We rent out small robot cells for sorting, assembly and test work, and the grippers come back in a sorry state: new users run them into fixtures and tear off the cables. I want our own electric two-jaw parallel gripper for small parts, 1,200 a year, at a factory cost under €600. The jaws travel 40 mm in all, 20 each, at up to 80 mm/s each. Grip is 50 N rated and 70 N peak, closing on a part or spreading inside it, with parts up to 0.5 kg held by friction. Fingertips may grip up to 30 mm above their screws. The set force should stay within 10% whatever the fingertip's length, and each jaw may lose at most 0.15 mm on reversal, because customers tell parts apart by width.

Keep it within 140 mm along the jaws' travel, 40 mm thick and 125 mm high without fingertips, and under 1.4 kg. It bolts to our adapters by its base (four M4 on 40 x 24, two 3 mm dowels 40 apart) or its back (four M4 on 60 x 50, two 3 mm dowels 50 apart). Our fingertips use two M2.5 screws 10 apart, with two 2 mm dowels 5 mm above them. The controller stays in the cabinet: it drives a motor at 24 V and 2 A, supplies 5 V, and reads an encoder and one analogue signal. One cable, which the customer can swap, and no loose wires outside. It works in dry rooms, to IP40.

If the power fails it must keep hold of the part, and someone must be able to free the part by hand. It should survive one jaw being driven at full speed into something solid, closing or opening. We have our own machining, grinding and assembly, and regular suppliers for castings, sheet metal, extrusions, mouldings, printed parts, heat treatment, finishing, electronics and catalogue drive parts.

**Design reasoning**

**What 70 N at the fingertip does to the rest**

The peak grip sets the sizes. The fingertip screws sit 15.5 mm above the slider, so a full-reach grip acts 45.5 mm above it. If the drive pulls from below, the jaw is twisted between grip and drive. With the screw 30.5 mm under the slider's top the lever is 76 mm, and the guide must carry 70 x 76 = 5.3 N m.

A 0.5 kg part is the easier demand. At a friction of 0.2, two faces at 50 N hold 2 x 0.2 x 50 = 20 N, four times its weight.

**Drive: hold without power, inside 140 mm**

A pinion between two racks is the simplest way to couple the jaws. With a pitch radius of 5 mm it needs 2 x 70 x 5 = 700 N mm, about six times what a 28 mm motor gives, so it also needs a gearhead. It runs backwards when the power fails, too. An opposed ball screw also runs backwards, and the cost aim won't bear one. I take a cut lead screw, 8 mm across with 2 mm lead, left-hand on the left half and right-hand on the right. Its lead angle is atan(2/(π x 7.3)) = 5°, so it holds at rest while thread friction stays above about 0.085.

In line with the screw, the motor is too long: 72 mm of thread, 10 of bearings and 62 of motor and encoder make 144 mm before any coupling. Beside the screw, 28 mm of motor and 16 of fork already exceed 40. So the motor lies underneath and drives by a toothed belt at the left end. The threads are centred 5 mm to the right to make room for it.

At a thread friction of 0.15, 70 N on both jaws takes 140 x 3.65 x tan 13.8° = 126 N mm at the screw. The NEMA 11 stepper holds 120, so 1:1 stalls. Pulleys of 16 and 24 teeth bring it to about 0.088 N m, belt loss included, and 50 N to 0.063. At 80 mm/s the screw turns at 2,400 rpm and the motor at 3,600.

A 626 bearing at the right end fixes the screw; a 695 beside the belt floats. The screw's right end is slotted and shows through a 7 mm hole in the end plate. Ten turns with a screwdriver move the jaws through their whole stroke.

**Guide**

A plain slide loses on friction. Over a 31 mm slider, 5.3 N m becomes 172 N at each end, and at a friction of 0.15 that costs the drive at least another 51 N. So each slider rolls on two bought cages of seven crossed rollers, 2 mm in diameter. They run on flat-sided 90° races, which an ordinary grinding set-up can make; balls on such flanks would touch at points and dent them. I estimate 2,800 MPa on the worst roller, against 4,000 allowed.

A cage moves half as far as its slider, 10.5 mm between the hard stops. With a 20 mm cage that settles the slider at 31. Two spread sliders with their 1.5 mm end plates then span 110 mm, which is the rail's length and the body's.

Rail and sliders are 100Cr6, milled soft, with induction-hardened and ground races. The housing is milled 6061. It has about 105 cm³ of metal, 0.28 kg; in steel that would be 0.82 kg, and the gripper would pass 1.4.

**Joining jaws to screw without letting dirt in**

A steel bracket hangs from each slider through a slot in the rail's floor and straddles a bronze nut. The nut floats 0.15 mm across its flats, so screw and guide needn't line up exactly. Along the screw it has 0.03. The brackets' necks are 10 x 5 mm. The right one, grooved for a sensor's lead, is the weaker and sees about 70 x 20.7 / 43 = 34 MPa at the slider. Even tripled by notches, that stays under the 280 or so that C45 bears in fatigue. The slots' ends are the hard stops, 0.5 mm beyond the stroke.

Open slots would admit a 1 mm wire. A bellows has no room between the sliders, whose end plates close to 2 mm. Each neck therefore carries a thin steel shutter. The necks stand 4 mm to either side of the centre line, so that the two shutters pass each other.

**Measuring force at any fingertip length**

Motor current is a poor measure of grip. If thread friction drifts from 0.10 to 0.20, the same torque gives about a third less force. I put a strain-gauged cell in the right jaw. One is enough, because a free part presses equally on both jaws, and it halves that cost.

An upright bending beam would read a long fingertip as more force. Here two beams, 1 mm thick and 16 high, lie across the jaw and stand on edge. The fingertip's moment loads them in their own planes, while the grip bends them the thin way. The gauge sits on the neutral line of the rear beam. The cell is one piece with the gripping plate, in 17-4PH stainless steel aged at 480 °C. Steel strains little: the signal at 50 N is 0.18 mV/V, or 0.6 mV from 3.3 V, so the controller zeroes it before each grip.

Then comes the rental customer. With one jaw blocked, a stalled motor gives 0.12 x 1.5 x 0.95 / (0.00365 x 0.246) = 190 N, and a full-speed crash perhaps 325. I estimate 170 MPa in the cell at 70 N and full reach. In 7075 it would yield near 503/170 x 70 = 207 N; the aged steel yields near 1,170/170 x 70 = 482 N, closing or spreading. Should a blow be harder still, a land on the right block, 0.15 mm behind the plate's top, limits the bend when closing. There is no matching stop for spreading.

**One cable, nothing outside**

The cell's lead is a flat flexible circuit, 0.075 mm thick. It runs down through block, slider and bracket, then rolls at 7.5 mm radius between roof and sill of a window behind the oval cover. A junction board, which reaches out through the right end plate, amplifies the signal and carries the single outlet, which looks down from under a moulded cap. The board hangs on a milled carrier, so plug forces go into the end plate and not into the cap.

**Making and servicing it**

At 1,200 a year the end plates and covers are laser-cut sheet, and only the cap earns a mould. The housing stays milled, since a casting would still need its bearing seats, faces and threads cut.

The screw goes in from the right with its nuts and bearings, the motor from the left. The belt is tensioned by a jack screw in the base. The complete guide is lowered so that its forks take the nuts; finger blocks, load cell, board and covers follow. In service, the oval cover opens the way to grease the screw, and the belt comes off at the left end once that plate is off and the belt is slackened. The left finger block comes off with two M3 screws, the right one likewise after its load cell.

**Check against the brief**

- Stroke 20 mm a jaw: met. 80 mm/s: to be tested.
- 50 and 70 N: motor, brackets and nuts meet it by calculation; five turns of each nut bear 70 / (5 x 16) = 0.9 MPa, against about 10 for bronze. Rollers and load cell rest on estimates at full reach, to be tested.
- 0.5 kg by friction: met at a friction of 0.2.
- Force within 10% at any fingertip length: to be tested.
- Lost motion 0.15 mm: threads 0.03, fork up to 0.054 and nut rotation 0.014 make 0.098. The threads' tolerance, the belt and the 626's end play come on top, with 0.052 left for them: to be worked out, then tested. If they take more, the screw needs a preloaded bearing pair.
- Size: met as drawn, 125.5 x 35 x 110 mm with the jaws on their open stops. The brake and the longer guide called for below must fit into the 14.5 mm of length that are left: to be checked.
- Mass: met as drawn. I specify 1.2 kg; the pieces are estimated at 1.07. That leaves 0.33 for brake and guide: to be checked.
- Adapter and fingertip patterns, controller supply, one swappable cable, no outside wires: met as drawn. Whether the adapters under the base leave room below the cap for the plug has still to be asked.
- Torn cables: not shown. The plug locks and nothing clamps the cable, so a strain relief has to be added and its pull worked out.
- IP40: gaps at outlet and screw head are 0.5 mm at most; to be tested with the wire. Missed under the gripping plate, where √(0.8² + 1²) = 1.3 mm lets a 1 mm wire into the cell's slot: the plate must reach 1 mm lower.
- Grip without power: at rest it holds while thread friction stays above about 0.085, a thin margin for a greased thread: to be tested. Missed under shaking, where the thread can creep and there is no brake: a part can drop. Before release the motor's shaft needs a spring-applied brake of at least 140 x 2 / (2π x 1.5) = 30 N mm, which holds 70 N a jaw even without thread friction, yet slips under a screwdriver. Its room, its cost and how the controller's supply releases it have to be worked out.
- Freeing a part by hand: met. At 70 N a jaw the slot takes 140 x 3.65 x tan 3.85° = 34 N mm, and the brake will add at least 45; a screwdriver gives several hundred.
- Collision: missed. At full reach the rollers pass 4,000 MPa at about 70 x (4,000 / 2,800)² = 143 N, so a crash can dent their races, closing or opening. The steel cell stands it both ways by estimate, with 482 N against 325. None should ship until larger rollers on longer cages carry at least 325 / 143 = 2.3 times as much as now. They cost length, weight and money, and the 325 N, itself an estimate, has to be measured first, with the brake fitted, since its rotor adds to the blow. The model still lacks the brake, the larger rollers, the longer cages, the cable's strain relief and the lower edge of the gripping plate.
- The sensor lead's bending life: to be tested.
- €600: not costed; before release it needs quotes for 1,200 a year, brake and larger guide included. The cut screw, flat races with bought cages, single load cell and laser-cut plates serve it.

design.py (build123d, millimetres) builds the pieces and their assembly, and ends with product, the parts list, where each made piece names the folder of its shop programs. Its other words: bodies: what moves as one, the first standing still; joins: how the copies of a body hold; joints: a tree, each at 0 in the pose drawn; flexible: thin and springy; stops: copies that meet at the end of a range; couples: gears, screws, belts and cables; cables: drawn only; order: each copy with the way it comes from, and how far; show: about six seconds of the product at work; yearly: how many are made in a year; spec: the ratings, loads, sizes and flows of such a product; drives: what moves each axis; tools: tool points with their payload; tolerances: datums, sizes and fits that matter, by piece. Part 1 of 2:

FILE: design.py
"""Electric parallel gripper, frame 11, 40 mm stroke, with a load cell in its right jaw.

A closed-loop stepper turns an opposed-thread lead screw by a toothed belt. Two bronze nuts
draw two sliders along a channel rail, on crossed rollers. X runs along the rail, Z up from the base.
"""
import math

from build123d import *


# Threads and their holes
PITCH = {2: 0.4, 2.5: 0.45, 3: 0.5, 4: 0.7}
CLEAR = {2: 2.2, 2.5: 2.7, 3: 3.4}
SINK = {2: 4.4, 2.5: 5.5, 3: 6.3}  # countersinks for ISO 7046 heads
CROSS_HEAD = {2: 3.8, 2.5: 4.7, 3: 5.5}
CAP_HEAD = {2: (3.8, 1.5), 2.5: (4.5, 2), 3: (5.5, 2.5)}  # ISO 4762: head, key
BREAK, EDGE = 0.3, 0.2  # lead-ins; bevels of the outer edges and seams
FIT = 0.02  # dowel holes are reamed so much under for a press, and over for a slip fit
SEAT_PLAY = 0.05  # all round what is screwed into a milled seat
DOWEL_SLOT = 0.6  # the second slip hole of a pair is a slot, so much longer

# Body
LENGTH, WIDTH, HEIGHT = 110, 35, 70
PLATE = 2  # end plates and oval cover
HALF = LENGTH / 2 - PLATE  # the housing's end faces
FOOT_CHAMFER = 2
END_SCREWS = [(y, z) for z in (4, 66) for y in (-14, 14)]
SCREW_Z = 54.5
MANUAL_HOLE, MANUAL_SINK = 7, 8  # 0.5 round the screw's head
COVER_X, COVER_L, COVER_W, COVER_PITCH, COVER_PLAY = 5, 83, 18, 65, 0.25
WINDOW_L, WINDOW_W, WINDOW_R, COVER_TAP = 59.5, 15.5, 4.25, 9  # for grease; its roof and sill guide the sensor lead's loop
CHAMBER_X, CHAMBER_W, CHAMBER_FLOOR, CHAMBER_R = (-30, 41.5), 18, 46, 4.25
RELIEF_FLOOR = 63  # way of the left bracket over the bearing wall
NOTCH_X, NOTCH_Y, NOTCH_FLOOR, NOTCH_R = (26, 38.5), -14, 58.5, 2.25  # way of the right bracket's lug down into the window
CAVITY, CAVITY_R = 30, 6.1  # motor room
BELT_X, BELT_R = -34.5, 4.25  # floor and corners of the belt room
BELT_ROOM_TOP, BELT_ROOM_FOOT, BELT_FOOT_W = 47, 2, 20
FLEX_W, FLEX_T, FLEX_TAIL = 2.5, 0.075, 0.3  # the sensor lead, and its stiffened ends for 4-way sockets of 0.5 pitch
LEAD_HOLE, LEAD_HOLE_AT = 3, (29, -11.25)  # all its holes; the place of the one in the sill
BASE_HOLES, BACK_HOLES, BACK_Z = (40, 24), (60, 50), 30  # M4 mounting patterns
MOUNT_DEPTH, MOUNT_DOWEL, DOWEL_DEPTH = 6, 3, 4.5
END_TAP, MOTOR_PLATE_TAP, RAIL_TAP, BLOCK_TAP, WIPER_TAP, NECK_TAP, JACK_TAP = 5, 6, 5.5, 5, 3.2, 5.5, 4.5  # depths of blind threads

# Rail and guide
RAIL_H, CHANNEL_W, RAIL_FLOOR = 12, 18, 4.5
RAIL_SCREWS = [(x, y) for x in (-43.5, 0, 43.5) for y in (-14, 14)]
RAIL_BORE, RAIL_BORE_DEPTH = 5.8, 4.5
RAIL_DOWELS = [(-22, 14), (22, 14)]
SLIDER_L, SLIDER_W, SLIDER_H, SLIDER_TOP = 31, 17, 8.8, 85
ROLLER, ROLLER_L, ROLLER_PITCH, ROLLERS = 2, 1.8, 2.8, 7  # rail and slider are gauged, and the cages picked from grades of 0.002 for no play
WAY_Y, WAY_Z = (CHANNEL_W + SLIDER_W) / 4, 78.2
RACE_Z = WAY_Z - SLIDER_TOP  # the rollers' line, from the slider's top
VEE = ROLLER / math.sqrt(2)  # from a roller's centre to the root of a 90 degree race
ROOT_W, ROOT_R, CHANNEL_R = 0.5, VEE + 0.2, 0.5  # grinding relief in a race's root, and the channel's corners
RACE_SINK = 3  # lead-in at each end of a race
CAGE_L, CAGE_H, CAGE_T, CAGE_BAR, CAGE_X = 20, 4.8, 0.3, 1.7, -5  # CAGE_X: from the slider's middle when open
SLIDER_SCREW, SLIDER_DOWEL, DOWEL = 5, 12, 2.5  # holes to each side of the slider's middle
DOWEL_L, DOWEL_SEAT = 8, 5  # the dowels grip above the hardened zone only
WIPER_W, WIPER_H, WIPER_T, WIPER_DROP = 16, 8, 1.5, 1
WIPER_SCREW_Y, WIPER_SCREW_Z = 4, -4.8
EAR_ROOT, EAR_TIP = 1.6, 9.8  # the ears keep the cages in

# Jaws
JAW_X, STROKE, OVERRUN = 38, 20, 0.5  # slider centres when open; working travel; on to the hard stops
BLOCK_L, BLOCK_W, BLOCK_H, TOE_H, BLOCK_R = 32, 20, 25, 5, 2
FACE_X = -SLIDER_SCREW  # the gripping face, from the slider's middle
BLOCK_BORE, BLOCK_SEAT, BLOCK_DOWEL_DEPTH = 6, 1.8, 3.5
TIP_Y, TIP_SCREW_Z, TIP_DOWEL_Z, TIP_DOWEL = 5, 15.5, 20.5, 2  # fingertip holes
TIP_TAP, TIP_DOWEL_DEPTH, REACH = 3.5, 3, 30  # REACH: a fingertip may grip so far above its screws
UPRIGHT_X, SENSOR_T, SENSOR_FOOT = 0.5, 4.7, 7
CELL_Z, CELL_PITCH, CELL_BORE = 14.5, 9, 4.4

# Load cell, in one piece with the right gripping plate. Its two beams lie across the jaw and stand on edge, so that a fingertip's moment
# loads them in their own planes and the gauge, on their neutral line, doesn't read it: 0.18 mV/V at 50 N, at any reach.
# Its overload stop is a land on the block's rim, sunk in the gap behind the plate's top. The plate meets it only above the peak grip.
CELL_S, CELL_R, CELL_BACK = 16, 3.25, 11.5
CELL_SLOT, CELL_BEAM, CELL_WINDOW = 1.4, 1, (4.2, 9)
PLATE_BACK = FACE_X + SENSOR_T
WINDOW_X = PLATE_BACK + CELL_SLOT + CELL_BEAM + CELL_WINDOW[0] / 2
GAUGE_X = WINDOW_X + CELL_WINDOW[0] / 2 + CELL_BEAM  # the rear beam's outer face
FOOT_Y, FOOT_GAP, CELL_TAP = -2.5, 5, 3.4  # two feet, with the gauge open between them
GAUGE, CELL_SOCKET, CELL_SOCKET_Y = (7.5, 4, 0.15), (3.2, 4, 1.3), 6.2
POCKET_PLAY, SEAT_DEPTH, POCKET_WALL = 0.5, 1, 1.2  # room round the cell; the seat that locates its feet; wall under its screws
STOP_GAP, STOP_W, STOP_Z, STOP_R = 0.15, 14, (21, 24), 0.5  # the overload stop; the pocket trims its lower edge
STOP_X = PLATE_BACK + STOP_GAP
FLEX_RISER_X, FLEX_GROOVE = 8.8, 0.8  # way of the sensor lead in the right block

# Lead screw Tr8 x 2 of stub form, right hand on the right: clockwise opens
THREAD_D, LEAD, CORE_D, PITCH_D, FLANK, BACKLASH = 8, 2, 6.3, 7.3, 15, 0.03  # with its nut's end play and turn in the fork, a jaw has under 0.1
NUT_BORE, NUT_ROOT, NUT_SINK, NUT_D, NUT_L, NUT_FLATS = 6.6, 8.3, 1, 13, 12, 11
NUT_X = {"left": COVER_X - 28, "right": COVER_X + 28}  # when open
THREAD_X, RUNOUT_W, RUNOUT_D = (-30.25, 42), 3, 6.2
SCREW_X, HEAD_D, SLOT_W, SLOT_DEPTH = (-52, 54.7), 6, 1, 2
DRIVE_D, DRIVE_FLAT, DRIVE_FLAT_L = 5, 2, 6  # both pulley seats
FIXED_BEARING, FLOATING_BEARING = (6, 19, 6), (5, 13, 4)  # 626 and 695: bore, outside, width
SHIM, SHOULDER_D, JOURNAL_PRESS, RING_PROUD = (6, 10, 0.5), 16.5, 0.005, 0.1  # journals k5; the shim bears on the inner ring only, the retainer on the outer
FIXED_X = THREAD_X[1] + SHIM[2]
RETAINER_X = FIXED_X + FIXED_BEARING[2]
RECESS_X = RETAINER_X - RING_PROUD
FLOATING_X = THREAD_X[0] - FLOATING_BEARING[2]
LOCK_PITCH, LOCK_RELIEF_D, LOCK_RELIEF_W = 0.75, 4.9, 1.6  # M6 x 0.75 for the lock nut
LOCK_RELIEF_X, END_BREAK, CENTRE_D = RETAINER_X - LOCK_RELIEF_W + BREAK, 0.4, 2.2  # CENTRE_D: centre hole in the pulley's end
CLIP_T, CLIP_GROOVE_D, CLIP_GROOVE_W = 0.6, 4.8, 0.7  # DIN 471 5 x 0.6
RETAINER_D, RETAINER_EAR, RETAINER_PITCH, RETAINER_T, RETAINER_PLAY = 22, 6, 25, 2, 0.3

# Brackets and shutters, from the slider's top and middle, +x outward. The necks stand off centre, so that the two shutters pass each other.
NECK_X, NECK_Y, NECK_W = (-14.5, -4.5), -4, 5
NECK_SCREW_X, NECK_BORE, NECK_BORE_DEPTH = -9, 5, 2.8
LAND_END, LAND_WALL, LAND_H, NECK_SEAT = 10, 1, 1, 1.5  # a land under the slider keeps the shutter down, and has the neck's seat
NECK_TOP = NECK_SEAT - LAND_H - SLIDER_H
BRIDGE_TOP, BRIDGE_FOOT = -16.5, -21
FORK_T, FORK_W, FORK_THROAT, FORK_FOOT, FORK_R, FORK_LEAD_IN = 7, 16, -23, -35.5, 1.5, 0.8
FORK_PLAY, NUT_FLOAT = 0.03, 0.15  # along the screw, and across the flats: each nut finds the screw's line by itself
FORK_X = {side: abs(x) - JAW_X for side, x in NUT_X.items()}
LUG_Y, LUG_TOP, LUG_T = -13, -23.25, 2  # on the right fork, for the moving end of the sensor lead's loop
SLIDER_LEAD_X, NECK_LEAD_X = -4, -5  # the lead's hole in the slider and its groove in the right neck
SLOT_X, RAIL_SLOT_W = (JAW_X + NECK_X[0] - STROKE - OVERRUN, JAW_X + NECK_X[1] + OVERRUN), 5.6  # the hard stops
SHUTTER_X, SHUTTER_Y, SHUTTER_T, SHUTTER_R, SHUTTER_PLAY = (-37, 17), (-8.4, -0.3), 0.5, 1.5, 0.15  # each covers its slot over the whole travel

# Belt drive: GT2, 16 teeth to 24. The motor's pulley has the flanges; the belt slips off over the screw's, which has none.
BELT_PITCH, BELT_TEETH, BELT_W, MOTOR_TEETH, SCREW_TEETH = 2, 51, 6, 16, 24
BELT_BACK, BELT_LAND = 0.376, 0.254  # outside and inside the pitch line
MOTOR_R, SCREW_R = (teeth * BELT_PITCH / (2 * math.pi) for teeth in (MOTOR_TEETH, SCREW_TEETH))
SPAN = (BELT_TEETH - (MOTOR_TEETH + SCREW_TEETH) / 2) * BELT_PITCH / 2
CENTRES = round(SPAN - (SCREW_R - MOTOR_R) ** 2 / (2 * SPAN), 2)
MOTOR_Z = SCREW_Z - CENTRES
PULLEY_X, PULLEY_L, PULLEY_D, PULLEY_HUB, PULLEY_FACE, PULLEY_FLANGE, SCREW_HUB_D = -52.3, 15, 13, 6, 7, 1, 12
MOTOR_S, MOTOR_L, MOTOR_PITCH, MOTOR_PILOT, MOTOR_CORNER = 28, 51, 23, 22, 2.5  # NEMA 11 face
MOTOR_FRONT, MOTOR_REAR, MOTOR_SHAFT, MOTOR_TAP, ENCODER_D, ENCODER_L = 6, 8, 17.5, 2.5, 20, 11
MOTOR_PLATE_T, MOTOR_PLATE_PLAY, PILOT_BORE, TENSION = 3, 0.3, MOTOR_PILOT + 0.1, 0.4  # TENSION: travel in the slots each way
MOTOR_PLATE_SCREWS = [(-11.5, 42.5), (11.5, 42.5), (-6, 5.5), (6, 5.5)]
MOTOR_PLATE_FOOT = BELT_ROOM_FOOT + TENSION + MOTOR_PLATE_PLAY - MOTOR_Z
JACK_X = BELT_X - MOTOR_PLATE_T / 2  # a screw in the base draws the plate down

# Cap, carrier and junction board
CAP_Z, CAP_S, CAP_H, CAP_R, CAP_ARM, CAP_FLANGE, CAP_PITCH = 25.25, 29.5, 15, 3.5, 15, 3, 22
CAP_RELIEF_R, CAP_EDGE = 2.5, 0.7
CAP_WALL, CAP_INSIDE_R, OUTLET_WALL, OUTLET_PLAY = 1.5, 0.5, 0.8, 0.45  # OUTLET_WALL: beyond the outlet's end
DRAFT = 0.6  # of the cap's sides
CARRIER_S, CARRIER_R, CARRIER_T, CARRIER_GAP, CARRIER_BAR = 28, 3, 5, 11.5, 11
CARRIER_SCREWS = [(-4, 34), (4, 34)]  # in the end plate, under the cap
ARM_X, ARM_W, ARM_H = (42, 65), 4.5, 4  # two arms lie on the board, and take the plug's push and pull
RECESS_H, RECESS_DEPTH, RECESS_R = 29.5, 5.5, 3.25  # room for the carrier
BOARD_X, BOARD_Z, BOARD_T = 44, 21.5, 1.6  # its screws place it
BOARD_ENDS, BOARD_W, TONGUE_W, BOARD_HEAD_W, BOARD_R = (-15, 3.5, 11.5, 24.2), 28, 10.8, 21, 1  # back, shoulder, head and tip
BOARD_WINDOW_W, BOARD_WINDOW_Z = (9.2, 22), (11.5, 19.3, 27.6)  # a T in the end plate, for outlet, board and arms
OUTLET_X, OUTLET, OUTLET_PITCH, OUTLET_ROW = 18, (14, 8.3, 9.6), 2, -0.25  # JST PUD, 2 x 6; OUTLET_ROW: its odd pins
BOARD_SCREWS = [(x, s * (CARRIER_GAP + ARM_W) / 2) for x in (0, OUTLET_X) for s in (-1, 1)]
MOTOR_SOCKET_AT, ENCODER_SOCKET_AT, SENSOR_SOCKET_AT = (-11.5, -7), (-11, 6.5), (0, 0)  # on the board
MOTOR_SOCKET, ENCODER_SOCKET, SENSOR_SOCKET = (4.5, 9.9, 6), (4.25, 10.75, 4.05), (4.6, 9.4, 2)  # JST PH, JST GH, 0.5 FPC
MOTOR_PINS = [(MOTOR_SOCKET_AT[0] + 0.55, MOTOR_SOCKET_AT[1] + 2 * k - 3) for k in range(4)]
OUTLET_PINS = [(OUTLET_X + (k - 2.5) * OUTLET_PITCH, OUTLET_ROW + row * OUTLET_PITCH) for k in range(6) for row in (0, 1)]
PLUG_PROUD, SOCKET_WALL = 2, 0.6

UP, DOWN = (Align.CENTER, Align.CENTER, Align.MIN), (Align.CENTER, Align.CENTER, Align.MAX)


def right_face(x):
    return Plane.YZ.offset(x)


def left_face(x):
    return Plane((x, 0, 0), x_dir=(0, -1, 0), z_dir=(-1, 0, 0))


def front_face(y):
    return Plane.XZ.offset(-y)


def back_face(y):
    return Plane((0, y, 0), x_dir=(-1, 0, 0), z_dir=(0, 1, 0))


def under_face(z):
    return Plane((0, 0, z), x_dir=(1, 0, 0), z_dir=(0, 0, -1))


def grid(across, along, middle=(0, 0)):
    return [(middle[0] + i * across / 2, middle[1] + j * along / 2) for i, j in ((-1, -1), (1, -1), (1, 1), (-1, 1))]


def bore(d, depth, lead_in=0):
    """A hole down from each of the present locations."""
    Cylinder(d / 2, depth, align=DOWN, mode=Mode.SUBTRACT)
    if lead_in:
        Cone(d / 2, d / 2 + lead_in, lead_in, align=DOWN, mode=Mode.SUBTRACT)


def tapped(d, depth):
    """A blind thread, with the tap drill one and a half pitches deeper."""
    bore(d, depth)
    bore(d - PITCH[d], depth + 1.5 * PITCH[d])


def countersunk(d, depth):
    bore(CLEAR[d], depth, (SINK[d] - CLEAR[d]) / 2)


def window(x0, x1, y0, y1, r=0):
    """A rectangle between limits, with corners of radius r."""
    with BuildSketch() as outline:
        with Locations(((x0 + x1) / 2, (y0 + y1) / 2)):
            if 2 * r >= min(x1 - x0, y1 - y0) - 1e-6:
                SlotOverall(max(x1 - x0, y1 - y0), 2 * r, rotation=90 * (y1 - y0 > x1 - x0))
            elif r:
                RectangleRounded(x1 - x0, y1 - y0, r)
            else:
                Rectangle(x1 - x0, y1 - y0)
    return outline.sketch


def rounded(corners):
    """A polygon from (x, y, radius) corners."""
    with BuildSketch() as outline:
        Polygon(*[c[:2] for c in corners], align=None)
        for x, y, r in corners:
            if r:
                fillet(outline.vertices().sort_by_distance((x, y, 0))[0], r)
    return outline.sketch


def symmetric(half):
    """The same from the corners on the +x side, listed upward."""
    return rounded(half + [(-x, y, r) for x, y, r in half[::-1]])


def body_section():
    w, c = WIDTH / 2, FOOT_CHAMFER
    return symmetric([(w - c, 0, 0), (w, c, 0), (w, HEIGHT, 0)])


def motor_room():
    return window(-CAVITY / 2, CAVITY / 2, MOTOR_Z - CAVITY / 2, MOTOR_Z + CAVITY / 2, CAVITY_R)


def carrier_recess():
    return window(-CAVITY / 2, CAVITY / 2, CAP_Z - RECESS_H / 2, CAP_Z + RECESS_H / 2, RECESS_R)


def chamber():
    return window(*CHAMBER_X, -CHAMBER_W / 2, CHAMBER_W / 2, CHAMBER_R)


def bracket_way():
    return window(BELT_X - CHAMBER_R, CHAMBER_X[0] + 2 * CHAMBER_R, -CHAMBER_W / 2, CHAMBER_W / 2, CHAMBER_R)


def lug_notch():
    return window(*NOTCH_X, NOTCH_Y, NOTCH_R - CHAMBER_W / 2, NOTCH_R)


def cover_window():
    return window(COVER_X - WINDOW_L / 2, COVER_X + WINDOW_L / 2, SCREW_Z - WINDOW_W / 2, SCREW_Z + WINDOW_W / 2, WINDOW_R)


def belt_room(top=HEIGHT):
    foot, w, r = MOTOR_Z - CAVITY / 2, CAVITY / 2, BELT_R
    return symmetric([(BELT_FOOT_W / 2, BELT_ROOM_FOOT, r), (BELT_FOOT_W / 2, foot, 0.5), (w, foot, r), (w, BELT_ROOM_TOP, r), (CHAMBER_W / 2, BELT_ROOM_TOP, 1), (CHAMBER_W / 2, top, 0)])


def retainer_outline(play=0):
    with BuildSketch() as outline:
        Circle(RETAINER_D / 2 + play)
        SlotCenterToCenter(RETAINER_PITCH, RETAINER_EAR + 2 * play)
        fillet([v for v in outline.vertices() if abs(math.hypot(v.X, v.Y) - RETAINER_D / 2 - play) < 0.01 and abs(v.Y) > 1], 2 - play)
    return outline.sketch


def make_housing():
    with BuildPart() as housing:
        extrude(right_face(-HALF) * body_section(), 2 * HALF)
        seams = housing.edges().group_by(Axis.X)
        chamfer(seams[0] + seams[-1] + seams[1].group_by(Axis.Z)[-1], EDGE)
        # motor room, belt room, and the recesses of carrier and retainer
        extrude(right_face(HALF) * motor_room(), -2 * HALF, mode=Mode.SUBTRACT)
        extrude(left_face(BELT_X) * belt_room(), HALF + BELT_X, mode=Mode.SUBTRACT)
        extrude(right_face(HALF) * carrier_recess(), -RECESS_DEPTH, mode=Mode.SUBTRACT)
        extrude(right_face(RECESS_X) * Pos(0, SCREW_Z) * retainer_outline(RETAINER_PLAY), HALF - RECESS_X, mode=Mode.SUBTRACT)
        # screw chamber
        extrude(Plane.XY.offset(CHAMBER_FLOOR) * chamber(), HEIGHT, mode=Mode.SUBTRACT)
        extrude(Plane.XY.offset(RELIEF_FLOOR) * bracket_way(), HEIGHT, mode=Mode.SUBTRACT)
        extrude(Plane.XY.offset(NOTCH_FLOOR) * lug_notch(), HEIGHT, mode=Mode.SUBTRACT)
        with Locations((*LEAD_HOLE_AT, SCREW_Z)):
            bore(LEAD_HOLE, CENTRES)
        # both bearing seats, in line from the right
        with Locations(right_face(RECESS_X) * Pos(0, SCREW_Z)):
            bore(FIXED_BEARING[1], RECESS_X - FIXED_X, BREAK)
            bore(SHOULDER_D, RECESS_X - COVER_X)
            bore(FLOATING_BEARING[1], RECESS_X - BELT_X)
            with Locations((-RETAINER_PITCH / 2, 0), (RETAINER_PITCH / 2, 0)):
                tapped(2.5, END_TAP)
        # seat of the oval cover and the window behind it
        with BuildSketch(front_face(-WIDTH / 2)):
            with Locations((COVER_X, SCREW_Z)):
                SlotOverall(COVER_L + 2 * COVER_PLAY, COVER_W + 2 * COVER_PLAY)
        extrude(amount=-PLATE, mode=Mode.SUBTRACT)
        extrude(front_face(-WIDTH / 2) * cover_window(), -WIDTH / 2, mode=Mode.SUBTRACT)
        with Locations(front_face(PLATE - WIDTH / 2) * Pos(COVER_X, SCREW_Z)):
            with GridLocations(COVER_PITCH, 0, 2, 1):
                bore(3, COVER_TAP)
        # threads and dowels of end plates, motor plate and rail
        with Locations(right_face(HALF), left_face(-HALF)):
            with Locations(*END_SCREWS):
                tapped(2.5, END_TAP)
        with Locations(left_face(BELT_X)):
            with Locations(*MOTOR_PLATE_SCREWS):
                tapped(2.5, MOTOR_PLATE_TAP)
        with Locations((0, 0, HEIGHT)):
            with Locations(*RAIL_SCREWS):
                tapped(3, RAIL_TAP)
            with Locations(*RAIL_DOWELS):
                bore(MOUNT_DOWEL - FIT, DOWEL_DEPTH, BREAK)
        # mounting faces: base and back
        with Locations(under_face(0)):
            with GridLocations(*BASE_HOLES, 2, 2):
                tapped(4, MOUNT_DEPTH)
            with GridLocations(BASE_HOLES[0], 0, 2, 1):
                bore(MOUNT_DOWEL, DOWEL_DEPTH, BREAK)
            with Locations((JACK_X, 0)):
                countersunk(2, BELT_ROOM_FOOT)
        with Locations(back_face(WIDTH / 2) * Pos(0, BACK_Z)):
            with GridLocations(*BACK_HOLES, 2, 2):
                tapped(4, MOUNT_DEPTH)
            with GridLocations(0, BACK_HOLES[1], 1, 2):
                bore(MOUNT_DOWEL, DOWEL_DEPTH, BREAK)
    return housing.part


def make_belt_cover():
    with BuildPart() as cover:
        extrude(body_section(), PLATE)
        chamfer(cover.edges().group_by(Axis.Z)[0] + cover.edges().group_by(Axis.Z)[-1], EDGE)
        with Locations(*[(y, z, PLATE) for y, z in END_SCREWS]):
            countersunk(2.5, PLATE)
    return cover.part


def make_end_plate():
    (stem, head), (foot, shoulder, top) = (w / 2 for w in BOARD_WINDOW_W), BOARD_WINDOW_Z
    with BuildPart() as plate:
        add(make_belt_cover())
        with Locations((0, SCREW_Z, PLATE)):
            bore(MANUAL_HOLE, PLATE, (MANUAL_SINK - MANUAL_HOLE) / 2)
        with Locations((0, CAP_Z, PLATE)):
            with GridLocations(CAP_PITCH, CAP_PITCH, 2, 2):
                bore(CLEAR[3], PLATE)
        with Locations(*[(y, z, PLATE) for y, z in CARRIER_SCREWS]):
            countersunk(2.5, PLATE)
        extrude(symmetric([(stem, foot, 0.5), (stem, shoulder, 0.5), (head, shoulder, 0.5), (head, top, 0.5)]), PLATE, mode=Mode.SUBTRACT)
    return plate.part


def make_oval_cover():
    with BuildPart() as cover:
        with BuildSketch():
            SlotOverall(COVER_L, COVER_W)
        extrude(amount=PLATE)
        chamfer(cover.edges().group_by(Axis.Z)[-1], EDGE)
        with Locations((-COVER_PITCH / 2, 0, PLATE), (COVER_PITCH / 2, 0, PLATE)):
            countersunk(3, PLATE)
    return cover.part


def races(z):
    """The two ways across the guide: a square on its corner about each row of rollers, with reliefs."""
    with BuildSketch() as section:
        with Locations((-WAY_Y, z), (WAY_Y, z)):
            RegularPolygon(VEE, 4)
            Rectangle(2 * ROOT_R, ROOT_W)
    return section.sketch


def dowel_slot(d):
    with BuildSketch() as slot:
        SlotCenterToCenter(DOWEL_SLOT, d + FIT)
    return slot.sketch


def race_lead_ins(length, z):
    with Locations(right_face(length / 2), left_face(-length / 2)):
        with Locations((-WAY_Y, z), (WAY_Y, z)):
            Cone(0, RACE_SINK / 2, RACE_SINK / 2, align=DOWN, mode=Mode.SUBTRACT)


def rail_slot():
    """The right one; the left one lies half a turn round."""
    return window(*SLOT_X, NECK_Y - RAIL_SLOT_W / 2, NECK_Y + RAIL_SLOT_W / 2, RAIL_SLOT_W / 2)


def make_rail():
    with BuildPart() as rail:
        Box(LENGTH, WIDTH, RAIL_H, align=UP)
        extrude(Plane.YZ * window(-CHANNEL_W / 2, CHANNEL_W / 2, RAIL_FLOOR, 2 * RAIL_H, CHANNEL_R), LENGTH, both=True, mode=Mode.SUBTRACT)
        chamfer(rail.edges().group_by(Axis.Z)[0] + rail.edges().group_by(Axis.Z)[-1], EDGE)
        extrude(Plane.YZ * races(WAY_Z - HEIGHT), LENGTH, both=True, mode=Mode.SUBTRACT)
        race_lead_ins(LENGTH, WAY_Z - HEIGHT)
        for turn in (0, 180):
            extrude(Rot(0, 0, turn) * rail_slot(), RAIL_FLOOR, mode=Mode.SUBTRACT)
        with Locations(*[(x, y, RAIL_H) for x, y in RAIL_SCREWS]):
            bore(CLEAR[3], RAIL_H)
            bore(RAIL_BORE, RAIL_BORE_DEPTH)
        with Locations(under_face(0).shift_origin((*RAIL_DOWELS[0], 0))):
            bore(MOUNT_DOWEL + FIT, DOWEL_DEPTH, BREAK)
        extrude(Pos(RAIL_DOWELS[1]) * dowel_slot(MOUNT_DOWEL), DOWEL_DEPTH, mode=Mode.SUBTRACT)
    return rail.part


def neck_section(play=0):
    r = NECK_W / 2 + play
    return window(NECK_X[0] - play, NECK_X[1] + play, NECK_Y - r, NECK_Y + r, r)


def slider_land():
    r = NECK_W / 2 + LAND_WALL
    return window(NECK_X[0] - LAND_WALL, LAND_END, NECK_Y - r, NECK_Y + r, r)


def make_slider():
    with BuildPart() as slider:
        Box(SLIDER_L, SLIDER_W, SLIDER_H, align=DOWN)
        chamfer(slider.edges().group_by(Axis.Z)[-1], BREAK)
        extrude(Plane.YZ * races(RACE_Z), SLIDER_L, both=True, mode=Mode.SUBTRACT)
        race_lead_ins(SLIDER_L, RACE_Z)
        # the land, and the seat of the bracket's neck
        extrude(Plane.XY.offset(-SLIDER_H) * slider_land(), -LAND_H)
        extrude(Plane.XY.offset(NECK_TOP) * neck_section(SEAT_PLAY), -NECK_SEAT, mode=Mode.SUBTRACT)
        chamfer(slider.faces().sort_by(Axis.Z)[0].inner_wires()[0].edges(), BREAK)
        with Locations((NECK_SCREW_X, NECK_Y)):
            bore(CLEAR[2.5], SLIDER_H)
            bore(NECK_BORE, NECK_BORE_DEPTH)
        with Locations((SLIDER_LEAD_X, NECK_Y)):
            bore(LEAD_HOLE, SLIDER_H + LAND_H)
        # the block's screws and dowels, and the plates' screws
        with GridLocations(2 * SLIDER_SCREW, 0, 2, 1):
            tapped(3, BLOCK_TAP)
        with GridLocations(2 * SLIDER_DOWEL, 0, 2, 1):
            bore(DOWEL - FIT, DOWEL_SEAT, BREAK)
        with Locations(right_face(SLIDER_L / 2), left_face(-SLIDER_L / 2)):
            with Locations((-WIPER_SCREW_Y, WIPER_SCREW_Z), (WIPER_SCREW_Y, WIPER_SCREW_Z)):
                tapped(2, WIPER_TAP)
    return slider.part


def make_slider_plate():
    w, top = WIPER_W / 2, -WIPER_DROP
    with BuildPart() as plate:
        extrude(symmetric([(w, top - WIPER_H, 0), (w, RACE_Z - EAR_ROOT, 0.5), (EAR_TIP, RACE_Z, 0.5), (w, RACE_Z + EAR_ROOT, 0.5), (w, top, 0)]), WIPER_T)
        with Locations((-WIPER_SCREW_Y, WIPER_SCREW_Z, WIPER_T), (WIPER_SCREW_Y, WIPER_SCREW_Z, WIPER_T)):
            countersunk(2, WIPER_T)
    return plate.part


def make_shutter():
    with BuildPart() as shutter:
        with BuildSketch():
            add(window(*SHUTTER_X, *SHUTTER_Y, SHUTTER_R))
            add(neck_section(SHUTTER_PLAY), mode=Mode.SUBTRACT)
        extrude(amount=SHUTTER_T)
    return shutter.part


def fork_plan(side, front=-FORK_W / 2):
    return window(FORK_X[side] - FORK_T / 2, FORK_X[side] + FORK_T / 2, front, FORK_W / 2)


def bridge_plan(side, front=-FORK_W / 2):
    """It spans from the fork to the neck."""
    return window(min(FORK_X[side] - FORK_T / 2, NECK_X[0]), max(FORK_X[side] + FORK_T / 2, NECK_X[1]), front, FORK_W / 2)


def bracket(side):
    """A neck through the rail's slot, on a fork that takes the nut by its flats."""
    gap = (NUT_FLATS + NUT_FLOAT) / 2
    with BuildPart() as piece:
        extrude(Plane.XY.offset(FORK_FOOT) * fork_plan(side), BRIDGE_FOOT - FORK_FOOT)
        chamfer(piece.edges().group_by(Axis.Z)[0].filter_by(Axis.Y), FORK_LEAD_IN)
        throat = symmetric([(gap + FORK_LEAD_IN, FORK_FOOT, 0), (gap, FORK_FOOT + FORK_LEAD_IN, 0), (gap, FORK_THROAT, FORK_R)])
        extrude(right_face(FORK_X[side]) * throat, FORK_T, both=True, mode=Mode.SUBTRACT)
        extrude(Plane.XY.offset(BRIDGE_FOOT) * bridge_plan(side), BRIDGE_TOP - BRIDGE_FOOT)
        extrude(Plane.XY.offset(BRIDGE_TOP) * neck_section(), NECK_TOP - BRIDGE_TOP)
        chamfer(piece.edges().group_by(Axis.Z)[-1], BREAK)
        with Locations((NECK_SCREW_X, NECK_Y, NECK_TOP)):
            tapped(2.5, NECK_TAP)
        if side == "right":
            extrude(Plane.XY.offset(LUG_TOP) * window(FORK_X[side] - FORK_T / 2, FORK_X[side] + FORK_T / 2, LUG_Y, -FORK_W / 2), -LUG_T)
            with Locations((NECK_LEAD_X, NECK_Y, NECK_TOP)):
                bore(LEAD_HOLE, NECK_TOP - BRIDGE_TOP)
    return piece.part


def make_left_bracket():
    return bracket("left")


def make_right_bracket():
    return bracket("right")


def finger_block(face):
    """An L-shaped block whose upright begins at x = face, screwed and pinned to the slider."""
    with BuildPart() as block:
        Box(BLOCK_L, BLOCK_W, BLOCK_H, align=UP)
        fillet(block.edges().filter_by(Axis.Z) + block.edges().group_by(Axis.Z)[-1], BLOCK_R)
        extrude(Plane.XY.offset(TOE_H) * window(-BLOCK_L, face, -BLOCK_W, BLOCK_W), BLOCK_H, mode=Mode.SUBTRACT)
        step = block.edges().filter_by_position(Axis.X, -BLOCK_L, face).filter_by_position(Axis.Z, TOE_H, BLOCK_H)
        root = step.filter_by_position(Axis.Z, TOE_H, TOE_H + EDGE).sort_by(Axis.X)[-1]
        chamfer([edge for edge in step if edge != root] + block.edges().group_by(Axis.Z)[0], EDGE)
        with Locations((-SLIDER_SCREW, 0, BLOCK_H), (SLIDER_SCREW, 0, BLOCK_H)):
            bore(CLEAR[3], BLOCK_H)
            bore(BLOCK_BORE, BLOCK_H - BLOCK_SEAT, EDGE)
        with Locations(under_face(0) * Pos(-SLIDER_DOWEL, 0)):
            bore(DOWEL + FIT, TOE_H, BREAK)
        extrude(Pos(SLIDER_DOWEL, 0) * dowel_slot(DOWEL), BLOCK_DOWEL_DEPTH, mode=Mode.SUBTRACT)
    return block.part


def tip_slot():
    return Pos(TIP_Y, TIP_DOWEL_Z) * dowel_slot(TIP_DOWEL)


def fingertip_holes():
    """Two threads, a dowel hole and a dowel slot in the gripping face."""
    with Locations(left_face(FACE_X)):
        with Locations((-TIP_Y, TIP_SCREW_Z), (TIP_Y, TIP_SCREW_Z)):
            tapped(2.5, TIP_TAP)
            bore(2.5, TIP_TAP, BREAK)
        with Locations((-TIP_Y, TIP_DOWEL_Z)):
            bore(TIP_DOWEL, TIP_DOWEL_DEPTH, BREAK)
    extrude(left_face(FACE_X) * tip_slot(), -TIP_DOWEL_DEPTH, mode=Mode.SUBTRACT)
    mouth = left_face(FACE_X) * offset(tip_slot(), BREAK, mode=Mode.PRIVATE)
    extrude(mouth, -BREAK, taper=45, mode=Mode.SUBTRACT)


def make_left_block():
    with BuildPart() as block:
        add(finger_block(FACE_X))
        fingertip_holes()
    return block.part


def flex_groove():
    """The sensor lead's way under the right block, from the slider's hole to the riser."""
    r = LEAD_HOLE / 2
    return window(SLIDER_LEAD_X - r, FLEX_RISER_X + r, NECK_Y - r, NECK_Y + r, r)


def cell_section(play=0, front=-CELL_S / 2):
    """Across the cell's body, or, from FOOT_Y, round both its feet."""
    s = CELL_S / 2 + play
    return window(front - play, s, CELL_Z - s, CELL_Z + s, CELL_R + play)


def stop_land():
    return window(-STOP_W / 2, STOP_W / 2, *STOP_Z, STOP_R)


def make_right_block():
    with BuildPart() as block:
        add(finger_block(UPRIGHT_X))
        extrude(right_face(STOP_X) * stop_land(), UPRIGHT_X - STOP_X)
        extrude(right_face(STOP_X) * cell_section(POCKET_PLAY), CELL_BACK - SEAT_DEPTH - STOP_X, mode=Mode.SUBTRACT)
        extrude(right_face(CELL_BACK) * cell_section(SEAT_PLAY, FOOT_Y), -SEAT_DEPTH, mode=Mode.SUBTRACT)
        with Locations(right_face(BLOCK_L / 2) * Pos(0, CELL_Z)):
            with GridLocations(0, CELL_PITCH, 1, 2):
                bore(CLEAR[2], BLOCK_L / 2 - CELL_BACK)
                bore(CELL_BORE, BLOCK_L / 2 - CELL_BACK - POCKET_WALL, EDGE)
        extrude(flex_groove(), FLEX_GROOVE, mode=Mode.SUBTRACT)
        with Locations((FLEX_RISER_X, NECK_Y, CELL_Z)):
            bore(LEAD_HOLE, CELL_Z)
    return block.part


def sensor_outline():
    return window(-BLOCK_W / 2, BLOCK_W / 2, SENSOR_FOOT, BLOCK_H, BLOCK_R)


def cell_window():
    across, along = (size / 2 for size in CELL_WINDOW)
    return window(WINDOW_X - across, WINDOW_X + across, -along, along, across)


def make_load_cell():
    """An S from above: the plate joins the beams at the front, the feet join them at the back."""
    root = CELL_WINDOW[1] / 2
    with BuildPart() as cell:
        extrude(right_face(FACE_X) * sensor_outline(), SENSOR_T)
        chamfer(cell.edges().group_by(Axis.X)[0], EDGE)
        extrude(right_face(PLATE_BACK) * cell_section(), GAUGE_X - PLATE_BACK)
        extrude(right_face(GAUGE_X) * cell_section(front=FOOT_Y), CELL_BACK - GAUGE_X)
        chamfer(cell.edges().group_by(Axis.X)[-1], BREAK)
        extrude(right_face(GAUGE_X) * window(-CELL_S, CELL_S, CELL_Z - FOOT_GAP / 2, CELL_Z + FOOT_GAP / 2), CELL_BACK, mode=Mode.SUBTRACT)
        with Locations(right_face(CELL_BACK) * Pos(0, CELL_Z)):
            with GridLocations(0, CELL_PITCH, 1, 2):
                bore(2, CELL_TAP)
        with BuildSketch():
            add(cell_window())
            add(window(PLATE_BACK, PLATE_BACK + CELL_SLOT, -root, CELL_S, CELL_SLOT / 2))
            add(window(GAUGE_X, GAUGE_X + CELL_SLOT, -CELL_S, root, CELL_SLOT / 2))
        extrude(amount=BLOCK_H, mode=Mode.SUBTRACT)
        fingertip_holes()
    return cell.part


def groove_width(d, inside):
    """Of the screw's or a nut's groove at the diameter d; at the pitch diameter it leaves the backlash."""
    return (LEAD + BACKLASH) / 2 + (PITCH_D - d if inside else d - PITCH_D) * math.tan(math.radians(FLANK))


def groove_turn(root, mouth, hand):
    """One turn of a thread's groove, from z = 0 at +x."""
    half = [groove_width(d, root > mouth) / 2 for d in (root, mouth)]
    with BuildPart() as turn:
        with BuildLine():
            Helix(LEAD, LEAD, PITCH_D / 2, lefthand=hand < 0)
        with BuildSketch(Plane.XZ):
            Polygon((root / 2, -half[0]), (mouth / 2, -half[1]), (mouth / 2, half[1]), (root / 2, half[0]), align=None)
        sweep(is_frenet=True)
    return turn.part


def make_lead_screw():
    """Its z is the gripper's x."""
    steps = [(DRIVE_D - FIT, SCREW_X[0]), (CLIP_GROOVE_D, FLOATING_X - CLIP_GROOVE_W), (DRIVE_D + JOURNAL_PRESS, FLOATING_X), (THREAD_D, THREAD_X[0]), (RUNOUT_D, COVER_X - RUNOUT_W / 2),
             (THREAD_D, COVER_X + RUNOUT_W / 2), (HEAD_D + JOURNAL_PRESS, THREAD_X[1]), (LOCK_RELIEF_D, LOCK_RELIEF_X), (HEAD_D, LOCK_RELIEF_X + LOCK_RELIEF_W), (0, SCREW_X[1])]
    with BuildPart() as screw:
        with BuildSketch(Plane.XZ) as half:
            Polygon((0, SCREW_X[0] + CENTRE_D / 2 * math.sqrt(3)), (CENTRE_D / 2, SCREW_X[0]), *[(d / 2, z) for (d, z0), (_, z1) in zip(steps, steps[1:]) for z in (z0, z1)], (0, SCREW_X[1]), align=None)
            chamfer([v for v in half.vertices() if v.X > CENTRE_D and min(abs(v.Y - z) for z in SCREW_X + THREAD_X) < 0.01 and (v.X > 3.5 or abs(v.Y) > 50)], END_BREAK)
        revolve(axis=Axis.Z)
        for hand, first, last in ((-1, THREAD_X[0] - 1.5 * LEAD, COVER_X), (1, COVER_X, THREAD_X[1] + LEAD / 2)):
            turn = groove_turn(CORE_D, THREAD_D + 0.2, hand)
            for k in range(math.ceil((first - COVER_X) / LEAD), math.ceil((last - COVER_X) / LEAD)):
                with Locations((0, 0, COVER_X + k * LEAD)):
                    add(turn, mode=Mode.SUBTRACT)
        with Locations((0, 0, SCREW_X[1])):
            Box(SLOT_W, HEAD_D, SLOT_DEPTH, align=DOWN, mode=Mode.SUBTRACT)
        with Locations((DRIVE_FLAT + DRIVE_D / 2, 0, SCREW_X[0])):
            Box(DRIVE_D, DRIVE_D, DRIVE_FLAT_L, align=UP, mode=Mode.SUBTRACT)
    return screw.part


def nut_phase(side):
    """Where the nut's groove crosses +x: on a ridge of the screw, with the jaws open."""
    return (COVER_X + LEAD / 2 - NUT_X[side]) % LEAD


def nut(side, hand):
    with BuildPart() as piece:
        Cylinder(NUT_D / 2, NUT_L)
        chamfer(piece.edges().filter_by(GeomType.CIRCLE), END_BREAK)
        with Locations((0, 0, NUT_L / 2), under_face(-NUT_L / 2)):
            bore(NUT_BORE, NUT_L, NUT_SINK)
        with GridLocations(0, NUT_FLATS + NUT_D, 1, 2):
            Box(NUT_D, NUT_D, FORK_T + FORK_PLAY, mode=Mode.SUBTRACT)
        turn = groove_turn(NUT_ROOT, NUT_BORE - 0.2, hand)
        for k in range(-NUT_L // (2 * LEAD) - 2, NUT_L // (2 * LEAD) + 1):
            with Locations((0, 0, nut_phase(side) + k * LEAD)):
                add(turn, mode=Mode.SUBTRACT)
    return piece.part


def make_left_nut():
    return nut("left", -1)


def make_right_nut():
    return nut("right", 1)


def make_bearing_retainer():
    with BuildPart() as retainer:
        with BuildSketch():
            add(retainer_outline())
            Circle(SHOULDER_D / 2, mode=Mode.SUBTRACT)
            with GridLocations(RETAINER_PITCH, 0, 2, 1):
                Circle(CLEAR[2.5] / 2, mode=Mode.SUBTRACT)
        extrude(amount=RETAINER_T)
    return retainer.part


def make_motor_plate():
    """Its slots let it slide with the motor to tension the belt. The origin is on the motor's axis."""
    w, tab, room = CAVITY / 2 - MOTOR_PLATE_PLAY, BELT_FOOT_W / 2 - 1, TENSION + MOTOR_PLATE_PLAY
    shoulder, top = room - CAVITY / 2, BELT_ROOM_TOP - room - MOTOR_Z
    with BuildPart() as plate:
        with BuildSketch():
            add(symmetric([(tab, MOTOR_PLATE_FOOT, 3.5), (tab, shoulder, 1), (w, shoulder, BELT_R), (w, top, BELT_R)]))
            Circle(PILOT_BORE / 2, mode=Mode.SUBTRACT)
            with GridLocations(MOTOR_PITCH, MOTOR_PITCH, 2, 2):
                Circle(CLEAR[2.5] / 2, mode=Mode.SUBTRACT)
            for y, z in MOTOR_PLATE_SCREWS:  # slots, open to the edge
                with Locations((y, z - MOTOR_Z + math.copysign(CLEAR[2.5] - TENSION, z - MOTOR_Z))):
                    SlotCenterToCenter(2 * CLEAR[2.5], CLEAR[2.5], rotation=90, mode=Mode.SUBTRACT)
        extrude(amount=MOTOR_PLATE_T)
        with Locations(front_face(MOTOR_PLATE_FOOT) * Pos(0, MOTOR_PLATE_T / 2)):
            tapped(2, JACK_TAP)
    return plate.part


def carrier_yoke():
    with BuildSketch() as yoke:
        RectangleRounded(CARRIER_S, CARRIER_S, CARRIER_R)
        add(window(-CARRIER_GAP / 2, CARRIER_GAP / 2, -CARRIER_S, CARRIER_S / 2 - CARRIER_BAR, CARRIER_R + 0.25), mode=Mode.SUBTRACT)
    return yoke.sketch


def carrier_arms():
    with BuildSketch() as arms:
        with Locations((0, BOARD_Z + BOARD_T + ARM_H / 2 - CAP_Z)):
            with GridLocations(CARRIER_GAP + ARM_W, 0, 2, 1):
                Rectangle(ARM_W, ARM_H)
    return arms.sketch


def make_board_carrier():
    """A yoke screwed behind the end plate: it takes the cap's screws, and the board hangs under its arms."""
    with BuildPart() as carrier:
        extrude(carrier_yoke(), -CARRIER_T)
        extrude(Plane.XY.offset(ARM_X[0] - HALF) * carrier_arms(), ARM_X[1] - ARM_X[0])
        with GridLocations(CAP_PITCH, CAP_PITCH, 2, 2):
            bore(3, CARRIER_T)
        with Locations(*[(y, z - CAP_Z) for y, z in CARRIER_SCREWS]):
            bore(2.5, CARRIER_T)
        with Locations(*[front_face(BOARD_Z + BOARD_T - CAP_Z) * Pos(y, BOARD_X + x - HALF) for x, y in BOARD_SCREWS]):
            bore(2, ARM_H)
    return carrier.part


def cap_skin():
    """The cap's outside: a flange, and a cross between four reliefs for the screws."""
    lean, corner = CAP_H * math.tan(math.radians(DRAFT)), CAP_ARM / 2
    with BuildPart() as skin:
        with BuildSketch():
            RectangleRounded(CAP_S, CAP_S, CAP_R)
        extrude(amount=CAP_H, taper=DRAFT)
        for turn in range(0, 360, 90):
            extrude(Rot(0, 0, turn) * Pos(0, 0, CAP_H) * window(corner - lean, CAP_S, corner - lean, CAP_S, CAP_RELIEF_R), CAP_FLANGE - CAP_H, taper=DRAFT, mode=Mode.SUBTRACT)
        upright = [e for e in skin.edges().filter_by(GeomType.LINE) if e.length > CAP_H / 2 and abs(e.tangent_at().Z) > 0.9 and max(abs(e.center().X), abs(e.center().Y)) > CAP_S / 2 - 1]
        fillet(upright + list(skin.edges().group_by(Axis.Z)[-1]), CAP_EDGE)
    return skin.part


def cap_room(z):
    """The cross-shaped room inside the cap, at the height z."""
    wall = CAP_WALL + z * math.tan(math.radians(DRAFT))
    long, short = CAP_S / 2 - wall, CAP_ARM / 2 - wall
    arm = [(short, -long, CAP_INSIDE_R), (short, -short, CAP_RELIEF_R + wall), (long, -short, CAP_INSIDE_R)]
    return Pos(0, 0, z) * symmetric(arm + [(x, -y, r) for x, y, r in arm[::-1]])


def cap_core():
    with BuildPart() as core:
        loft([cap_room(0), cap_room(CAP_H - CAP_WALL)], ruled=True)
        fillet(core.edges().group_by(Axis.Z)[-1], CAP_INSIDE_R - 0.1)
    return core.part


def make_cap():
    with BuildPart() as cap:
        add(cap_skin())
        add(cap_core(), mode=Mode.SUBTRACT)
        with Locations((0, 0, CAP_FLANGE)):
            with GridLocations(CAP_PITCH, CAP_PITCH, 2, 2):
                bore(CLEAR[3], CAP_FLANGE)
        notch = OUTLET[1] / 2 + OUTLET_PLAY
        extrude(window(-notch, notch, -CAP_S, BOARD_Z + OUTLET_PLAY - CAP_Z, CAP_INSIDE_R), CAP_H - OUTLET_WALL, taper=DRAFT, mode=Mode.SUBTRACT)
    return cap.part


def board_outline():
    (back, shoulder, head, tip), w, t, h = BOARD_ENDS, BOARD_W / 2, TONGUE_W / 2, BOARD_HEAD_W / 2
    half = [(back, -w), (shoulder, -w), (shoulder, -t), (head, -t), (head, -h), (tip, -h)]
    return rounded([(x, y, BOARD_R) for x, y in half + [(x, -y) for x, y in half[::-1]]])


def make_junction_board():
    with BuildPart() as board:
        with BuildSketch():
            add(board_outline())
            with Locations(*BOARD_SCREWS):
                Circle(CLEAR[2] / 2, mode=Mode.SUBTRACT)
        extrude(amount=BOARD_T)
    return board.part


# Bought parts


def socket_screw(d, length):
    head, key = CAP_HEAD[d]
    with BuildPart() as screw:
        Cylinder(head / 2, d, align=UP)
        Cylinder(d / 2, length, align=DOWN)
        ends = screw.edges().filter_by(GeomType.CIRCLE).sort_by(Axis.Z)
        chamfer([ends[0], ends[-1]], 0.1 * d)
        with BuildSketch(Plane.XY.offset(d)):
            RegularPolygon(key / 2, 6, major_radius=False)
        extrude(amount=-0.55 * d, mode=Mode.SUBTRACT)
    return screw.part


def make_button_screw():
    """ISO 7380 M2.5 x 6."""
    with BuildPart() as screw:
        with BuildSketch(Plane.XZ):
            with BuildLine():
                Polyline((1, 1.4), (0, 1.4), (0, -6), (0.95, -6), (1.25, -5.7), (1.25, 0), (2.35, 0), (2.35, 0.2))
                RadiusArc((2.35, 0.2), (1, 1.4), -2.6)
            make_face()
        revolve(axis=Axis.Z)
        with BuildSketch(Plane.XY.offset(1.4)):
            RegularPolygon(0.75, 6, major_radius=False)
        extrude(amount=-1, mode=Mode.SUBTRACT)
    return screw.part


def cross_recess(d, top):
    for turn in (0, 90):
        wing = symmetric([(0.14 * d, top - 0.55 * d, 0), (0.52 * d, top, 0)])
        extrude(Plane.XZ.rotated((0, 0, turn)) * wing, 0.11 * d, both=True, mode=Mode.SUBTRACT)

def cross_screw(d, length):
    """ISO 7046; the origin is on top of its head."""
    head, rim = CROSS_HEAD[d] / 2, (SINK[d] - CROSS_HEAD[d]) / 2
    with BuildPart() as screw:
        with BuildSketch(Plane.XZ):
            Polygon((0, 0), (0, -length), (0.4 * d, -length), (d / 2, 0.1 * d - length), (d / 2, d / 2 - head - rim), (head, -rim), (head, 0), align=None)
        revolve(axis=Axis.Z)
        cross_recess(d, 0)
    return screw.part


def make_pan_screw():
    """ISO 7045 M2 x 5."""
    with BuildPart() as screw:
        Cylinder(2, 1.6, align=UP)
        Cylinder(1, 5, align=DOWN)
        ends = screw.edges().filter_by(GeomType.CIRCLE).sort_by(Axis.Z)
        chamfer(ends[0], 0.2)
        fillet(ends[-1], 0.85)
        cross_recess(2, 1.6)
    return screw.part


def make_set_screw():
    with BuildPart() as screw:
        Cylinder(1.5, 3, align=DOWN)
        chamfer(screw.edges().sort_by(Axis.Z)[0], 0.35)
        with BuildSketch():
            RegularPolygon(0.75, 6, major_radius=False)
        extrude(amount=-1.2, mode=Mode.SUBTRACT)
    return screw.part


def dowel(d, length):
    with BuildPart() as pin:
        Cylinder(d / 2, length, align=UP)
        chamfer(pin.edges().filter_by(GeomType.CIRCLE), 0.1 * d)
    return pin.part


def ring(inside, outside, width, edge=0):
    with BuildPart() as piece:
        Cylinder(outside / 2, width, align=UP)
        if edge:
            chamfer(piece.edges().filter_by(GeomType.CIRCLE), edge)
        Cylinder(inside / 2, width, align=UP, mode=Mode.SUBTRACT)
    return piece.part


def bearing_rings(inside, outside, width):
    split = inside + (outside - inside) * 0.32
    return ring(inside, split, width), ring(split + 0.1, outside, width, 0.3)


def make_roller():
    with BuildPart() as roller:
        Cylinder(ROLLER / 2, ROLLER_L)
        chamfer(roller.edges().filter_by(GeomType.CIRCLE), 0.1)
    return roller.part


def roller_places():
    return [Pos((k - (ROLLERS - 1) / 2) * ROLLER_PITCH, 0) * Rot(45 * (-1) ** k, 0, 0) for k in range(ROLLERS)]


def make_roller_cage():
    """A web between rail and slider, with a bar in the races whose pockets close round the rollers."""
    with BuildPart() as cage:
        Box(CAGE_L, CAGE_T, CAGE_H)
        Box(CAGE_L, CAGE_BAR, CAGE_BAR, rotation=(45, 0, 0))
        with Locations(*roller_places()):
            Cylinder(ROLLER / 2 + FIT, ROLLER_L + 2 * FIT, mode=Mode.SUBTRACT)
    return cage.part


def make_lock_nut():
    with BuildPart() as lock:
        with BuildSketch():
            RegularPolygon(5, 6, major_radius=False)
        extrude(amount=3)
        with BuildSketch(Plane.XZ):
            Polygon((HEAD_D / 2, 0), (5, 0), (6, 0.8), (6, 2.2), (5, 3), (HEAD_D / 2, 3), align=None)
        revolve(axis=Axis.Z, mode=Mode.INTERSECT)
    return lock.part


def make_circlip():
    inner, lug, back, gap, wide = CLIP_GROOVE_D / 2, 2.5, 1.1, 0.8, 1.7
    with BuildPart() as clip:
        with BuildSketch():
            with Locations((0, 0.2 * back)):
                Circle(inner + 0.8 * back)
            with Locations((0, -0.6 * inner)):
                Rectangle(gap + 2 * wide, inner + lug, align=(Align.CENTER, Align.MAX))
            Circle(inner + lug, mode=Mode.INTERSECT)
            Circle(inner, mode=Mode.SUBTRACT)
            Rectangle(gap, inner + 2 * lug, align=(Align.CENTER, Align.MAX), mode=Mode.SUBTRACT)
            with Locations((-(gap + wide) / 2, -3.7), ((gap + wide) / 2, -3.7)):
                Circle(0.5, mode=Mode.SUBTRACT)
        extrude(amount=CLIP_T)
    return clip.part


def pulley(teeth, hub, flanged):
    tip = teeth * BELT_PITCH / (2 * math.pi) - BELT_LAND
    with BuildPart() as piece:
        Cylinder(hub / 2, PULLEY_HUB + PULLEY_FLANGE * flanged, align=UP)
        with BuildSketch(Plane.XY.offset(PULLEY_HUB)):
            Circle(tip)
            with PolarLocations(tip, teeth):
                add(rounded([(0.3, 0.65, 0), (-0.75, 0.56, 0.5), (-0.75, -0.56, 0.5), (0.3, -0.65, 0)]), mode=Mode.SUBTRACT)
        extrude(amount=PULLEY_L - PULLEY_HUB)
        with Locations((0, 0, PULLEY_L)):
            if flanged:
                Cylinder(hub / 2, PULLEY_FLANGE, align=DOWN)
            bore(DRIVE_D, PULLEY_L)
        with Locations(right_face(hub / 2) * Pos(0, PULLEY_HUB / 2), back_face(hub / 2) * Pos(0, PULLEY_HUB / 2)):
            bore(3, hub / 2)
    return piece.part


def belt_point(s, h):
    """The point s along the belt from the crown of the screw's pulley, and h outside the pitch line. The motor's axis is the origin."""
    s = math.remainder(s, BELT_TEETH * BELT_PITCH)
    lean = math.asin((SCREW_R - MOTOR_R) / CENTRES)
    wrap, run = SCREW_R * (math.pi / 2 + lean), CENTRES * math.cos(lean)
    turn = min(abs(s), wrap) / SCREW_R + max(abs(s) - wrap - run, 0) / MOTOR_R
    share = min(max(1 - (abs(s) - wrap) / run, 0), 1)
    r = MOTOR_R + share * (SCREW_R - MOTOR_R) + h
    return share * CENTRES + r * math.cos(turn), math.copysign(r * math.sin(turn), s)


def make_belt():
    tooth = [(0.216, -0.96), (0.481, -0.725), (0.68, -BELT_LAND)]
    sine = (SCREW_R - MOTOR_R) / CENTRES
    wheels = [(0, MOTOR_R + BELT_BACK), (CENTRES, SCREW_R + BELT_BACK)]
    tangents = [(x - r * sine, -r * math.sqrt(1 - sine**2)) for x, r in wheels]
    with BuildPart() as belt:
        with BuildSketch():
            Polygon(*tangents, *[(x, -y) for x, y in tangents[::-1]], align=None)
            for x, r in wheels:
                with Locations((x, 0)):
                    Circle(r)
            Polygon(*[belt_point(k * BELT_PITCH + u, h) for k in range(BELT_TEETH) for u, h in [(-u, h) for u, h in tooth[::-1]] + tooth], align=None, mode=Mode.SUBTRACT)
        extrude(amount=BELT_W / 2, both=True)
    return belt.part


def motor_section():
    s, c = MOTOR_S / 2, MOTOR_CORNER
    return symmetric([(s - c, -s, 0), (s, c - s, 0), (s, s - c, 0), (s - c, s, 0)])


def make_motor_caps():
    with BuildPart() as caps:
        extrude(motor_section(), -MOTOR_FRONT)
        extrude(Plane.XY.offset(-MOTOR_L) * motor_section(), MOTOR_REAR)
        Cylinder(MOTOR_PILOT / 2, 2, align=UP)
        with GridLocations(MOTOR_PITCH, MOTOR_PITCH, 2, 2):
            bore(2.5, MOTOR_TAP)
        with Locations((0, 0, 2)):
            bore(DRIVE_D + 0.1, MOTOR_L + 2)
    return caps.part


def make_motor_stator():
    with BuildPart() as stator:
        with BuildSketch(Plane.XY.offset(-MOTOR_FRONT)):
            add(motor_section())
            Circle(8.1, mode=Mode.SUBTRACT)
        extrude(amount=MOTOR_FRONT + MOTOR_REAR - MOTOR_L)
    return stator.part


def make_motor_rotor():
    with BuildPart() as rotor:
        with Locations((0, 0, MOTOR_SHAFT)):
            Cylinder(DRIVE_D / 2, MOTOR_SHAFT + MOTOR_L + ENCODER_L - 3, align=DOWN)
        chamfer(rotor.edges().sort_by(Axis.Z)[-1], BREAK)
        with Locations((0, 0, -MOTOR_FRONT - 0.1)):
            Cylinder(8, MOTOR_L - MOTOR_FRONT - MOTOR_REAR - 0.2, align=DOWN)
        with Locations((DRIVE_FLAT + DRIVE_D / 2, 0, MOTOR_SHAFT)):
            Box(DRIVE_D, DRIVE_D, DRIVE_FLAT_L, align=DOWN, mode=Mode.SUBTRACT)
    return rotor.part


def make_encoder():
    with BuildPart() as encoder:
        with BuildSketch(Plane.XY.offset(-MOTOR_L)):
            Circle(ENCODER_D / 2)
            add(window(0, ENCODER_D / 2, 0, ENCODER_D / 2, 1.5))  # its one squared corner, up and to the back
        extrude(amount=-ENCODER_L)
        with Locations((0, 0, -MOTOR_L)):
            bore(DRIVE_D + 0.1, ENCODER_L - 2)
    return encoder.part


def make_strain_gauge():
    with BuildPart() as gauge:
        Box(*GAUGE, align=UP)
    return gauge.part


def plug_section(size, play=0):
    """Across a plug, with its key."""
    a, b = size[0] / 2 - SOCKET_WALL + play, size[1] / 2 - SOCKET_WALL + play
    with BuildSketch() as section:
        Rectangle(2 * a, 2 * b)
        add(window(0, size[0] / 2, -1 - play, 1 + play))
    return section.sketch


def socket(size):
    with BuildPart() as housing:
        Box(*size, align=UP)
        extrude(Plane.XY.offset(1) * plug_section(size, 0.02), size[2], mode=Mode.SUBTRACT)
    return housing.part


def plug(size):
    with BuildPart() as housing:
        extrude(Plane.XY.offset(1) * plug_section(size), size[2] + PLUG_PROUD - 1)
    return housing.part


def flex_socket(size):
    """The lead's tail enters from -x."""
    with BuildPart() as housing:
        Box(*size, align=UP)
        with Locations((-size[0] / 2, 0, size[2] / 2)):
            Box(size[0], FLEX_W + 0.07, FLEX_TAIL, mode=Mode.SUBTRACT)
    return housing.part


def make_outlet():
    """The plug's lever runs in a channel beside the pins, and locks behind the catch there."""
    length, width, height = OUTLET
    rows, wall = OUTLET_ROW + OUTLET_PITCH / 2, SOCKET_WALL - width / 2
    with BuildPart() as outlet:
        Box(*OUTLET, align=DOWN)
        with BuildSketch(Plane.XY.offset(-height)):
            with Locations((0, rows)):
                Rectangle(length - 2 * SOCKET_WALL, width - 2 * (rows + SOCKET_WALL))
            add(window(-2.5, 2.5, wall, 0))
        extrude(amount=height - 2, mode=Mode.SUBTRACT)
        extrude(Plane.YZ * rounded([(wall, -height, 0), (wall + 0.6, 1.5 - height, 0), (wall, 1.5 - height, 0)]), 1, both=True)
        with Locations(*[(x - OUTLET_X, y, -2) for x, y in OUTLET_PINS]):
            Box(0.5, 0.5, 4.5, align=DOWN)
    return outlet.part


if __name__ == "__main__":
    JAW = {"left": Pos(-JAW_X, 0, SLIDER_TOP) * Rot(0, 0, 180), "right": Pos(JAW_X, 0, SLIDER_TOP)}
    jaws, left, right = list(JAW.values()), JAW["left"], JAW["right"]
    spindle = Plane((0, 0, SCREW_Z), x_dir=(0, 0, 1), z_dir=(1, 0, 0)).location  # its z is the gripper's x
    motor = Plane((BELT_X, 0, MOTOR_Z), x_dir=(0, 0, 1), z_dir=(-1, 0, 0)).location
    half_tooth = 180 / MOTOR_TEETH
    pulleys = [Pos(0, 0, -CENTRES) * spindle * Pos(0, 0, PULLEY_X) * Rot(0, 0, half_tooth), spindle * Pos(0, 0, PULLEY_X)]
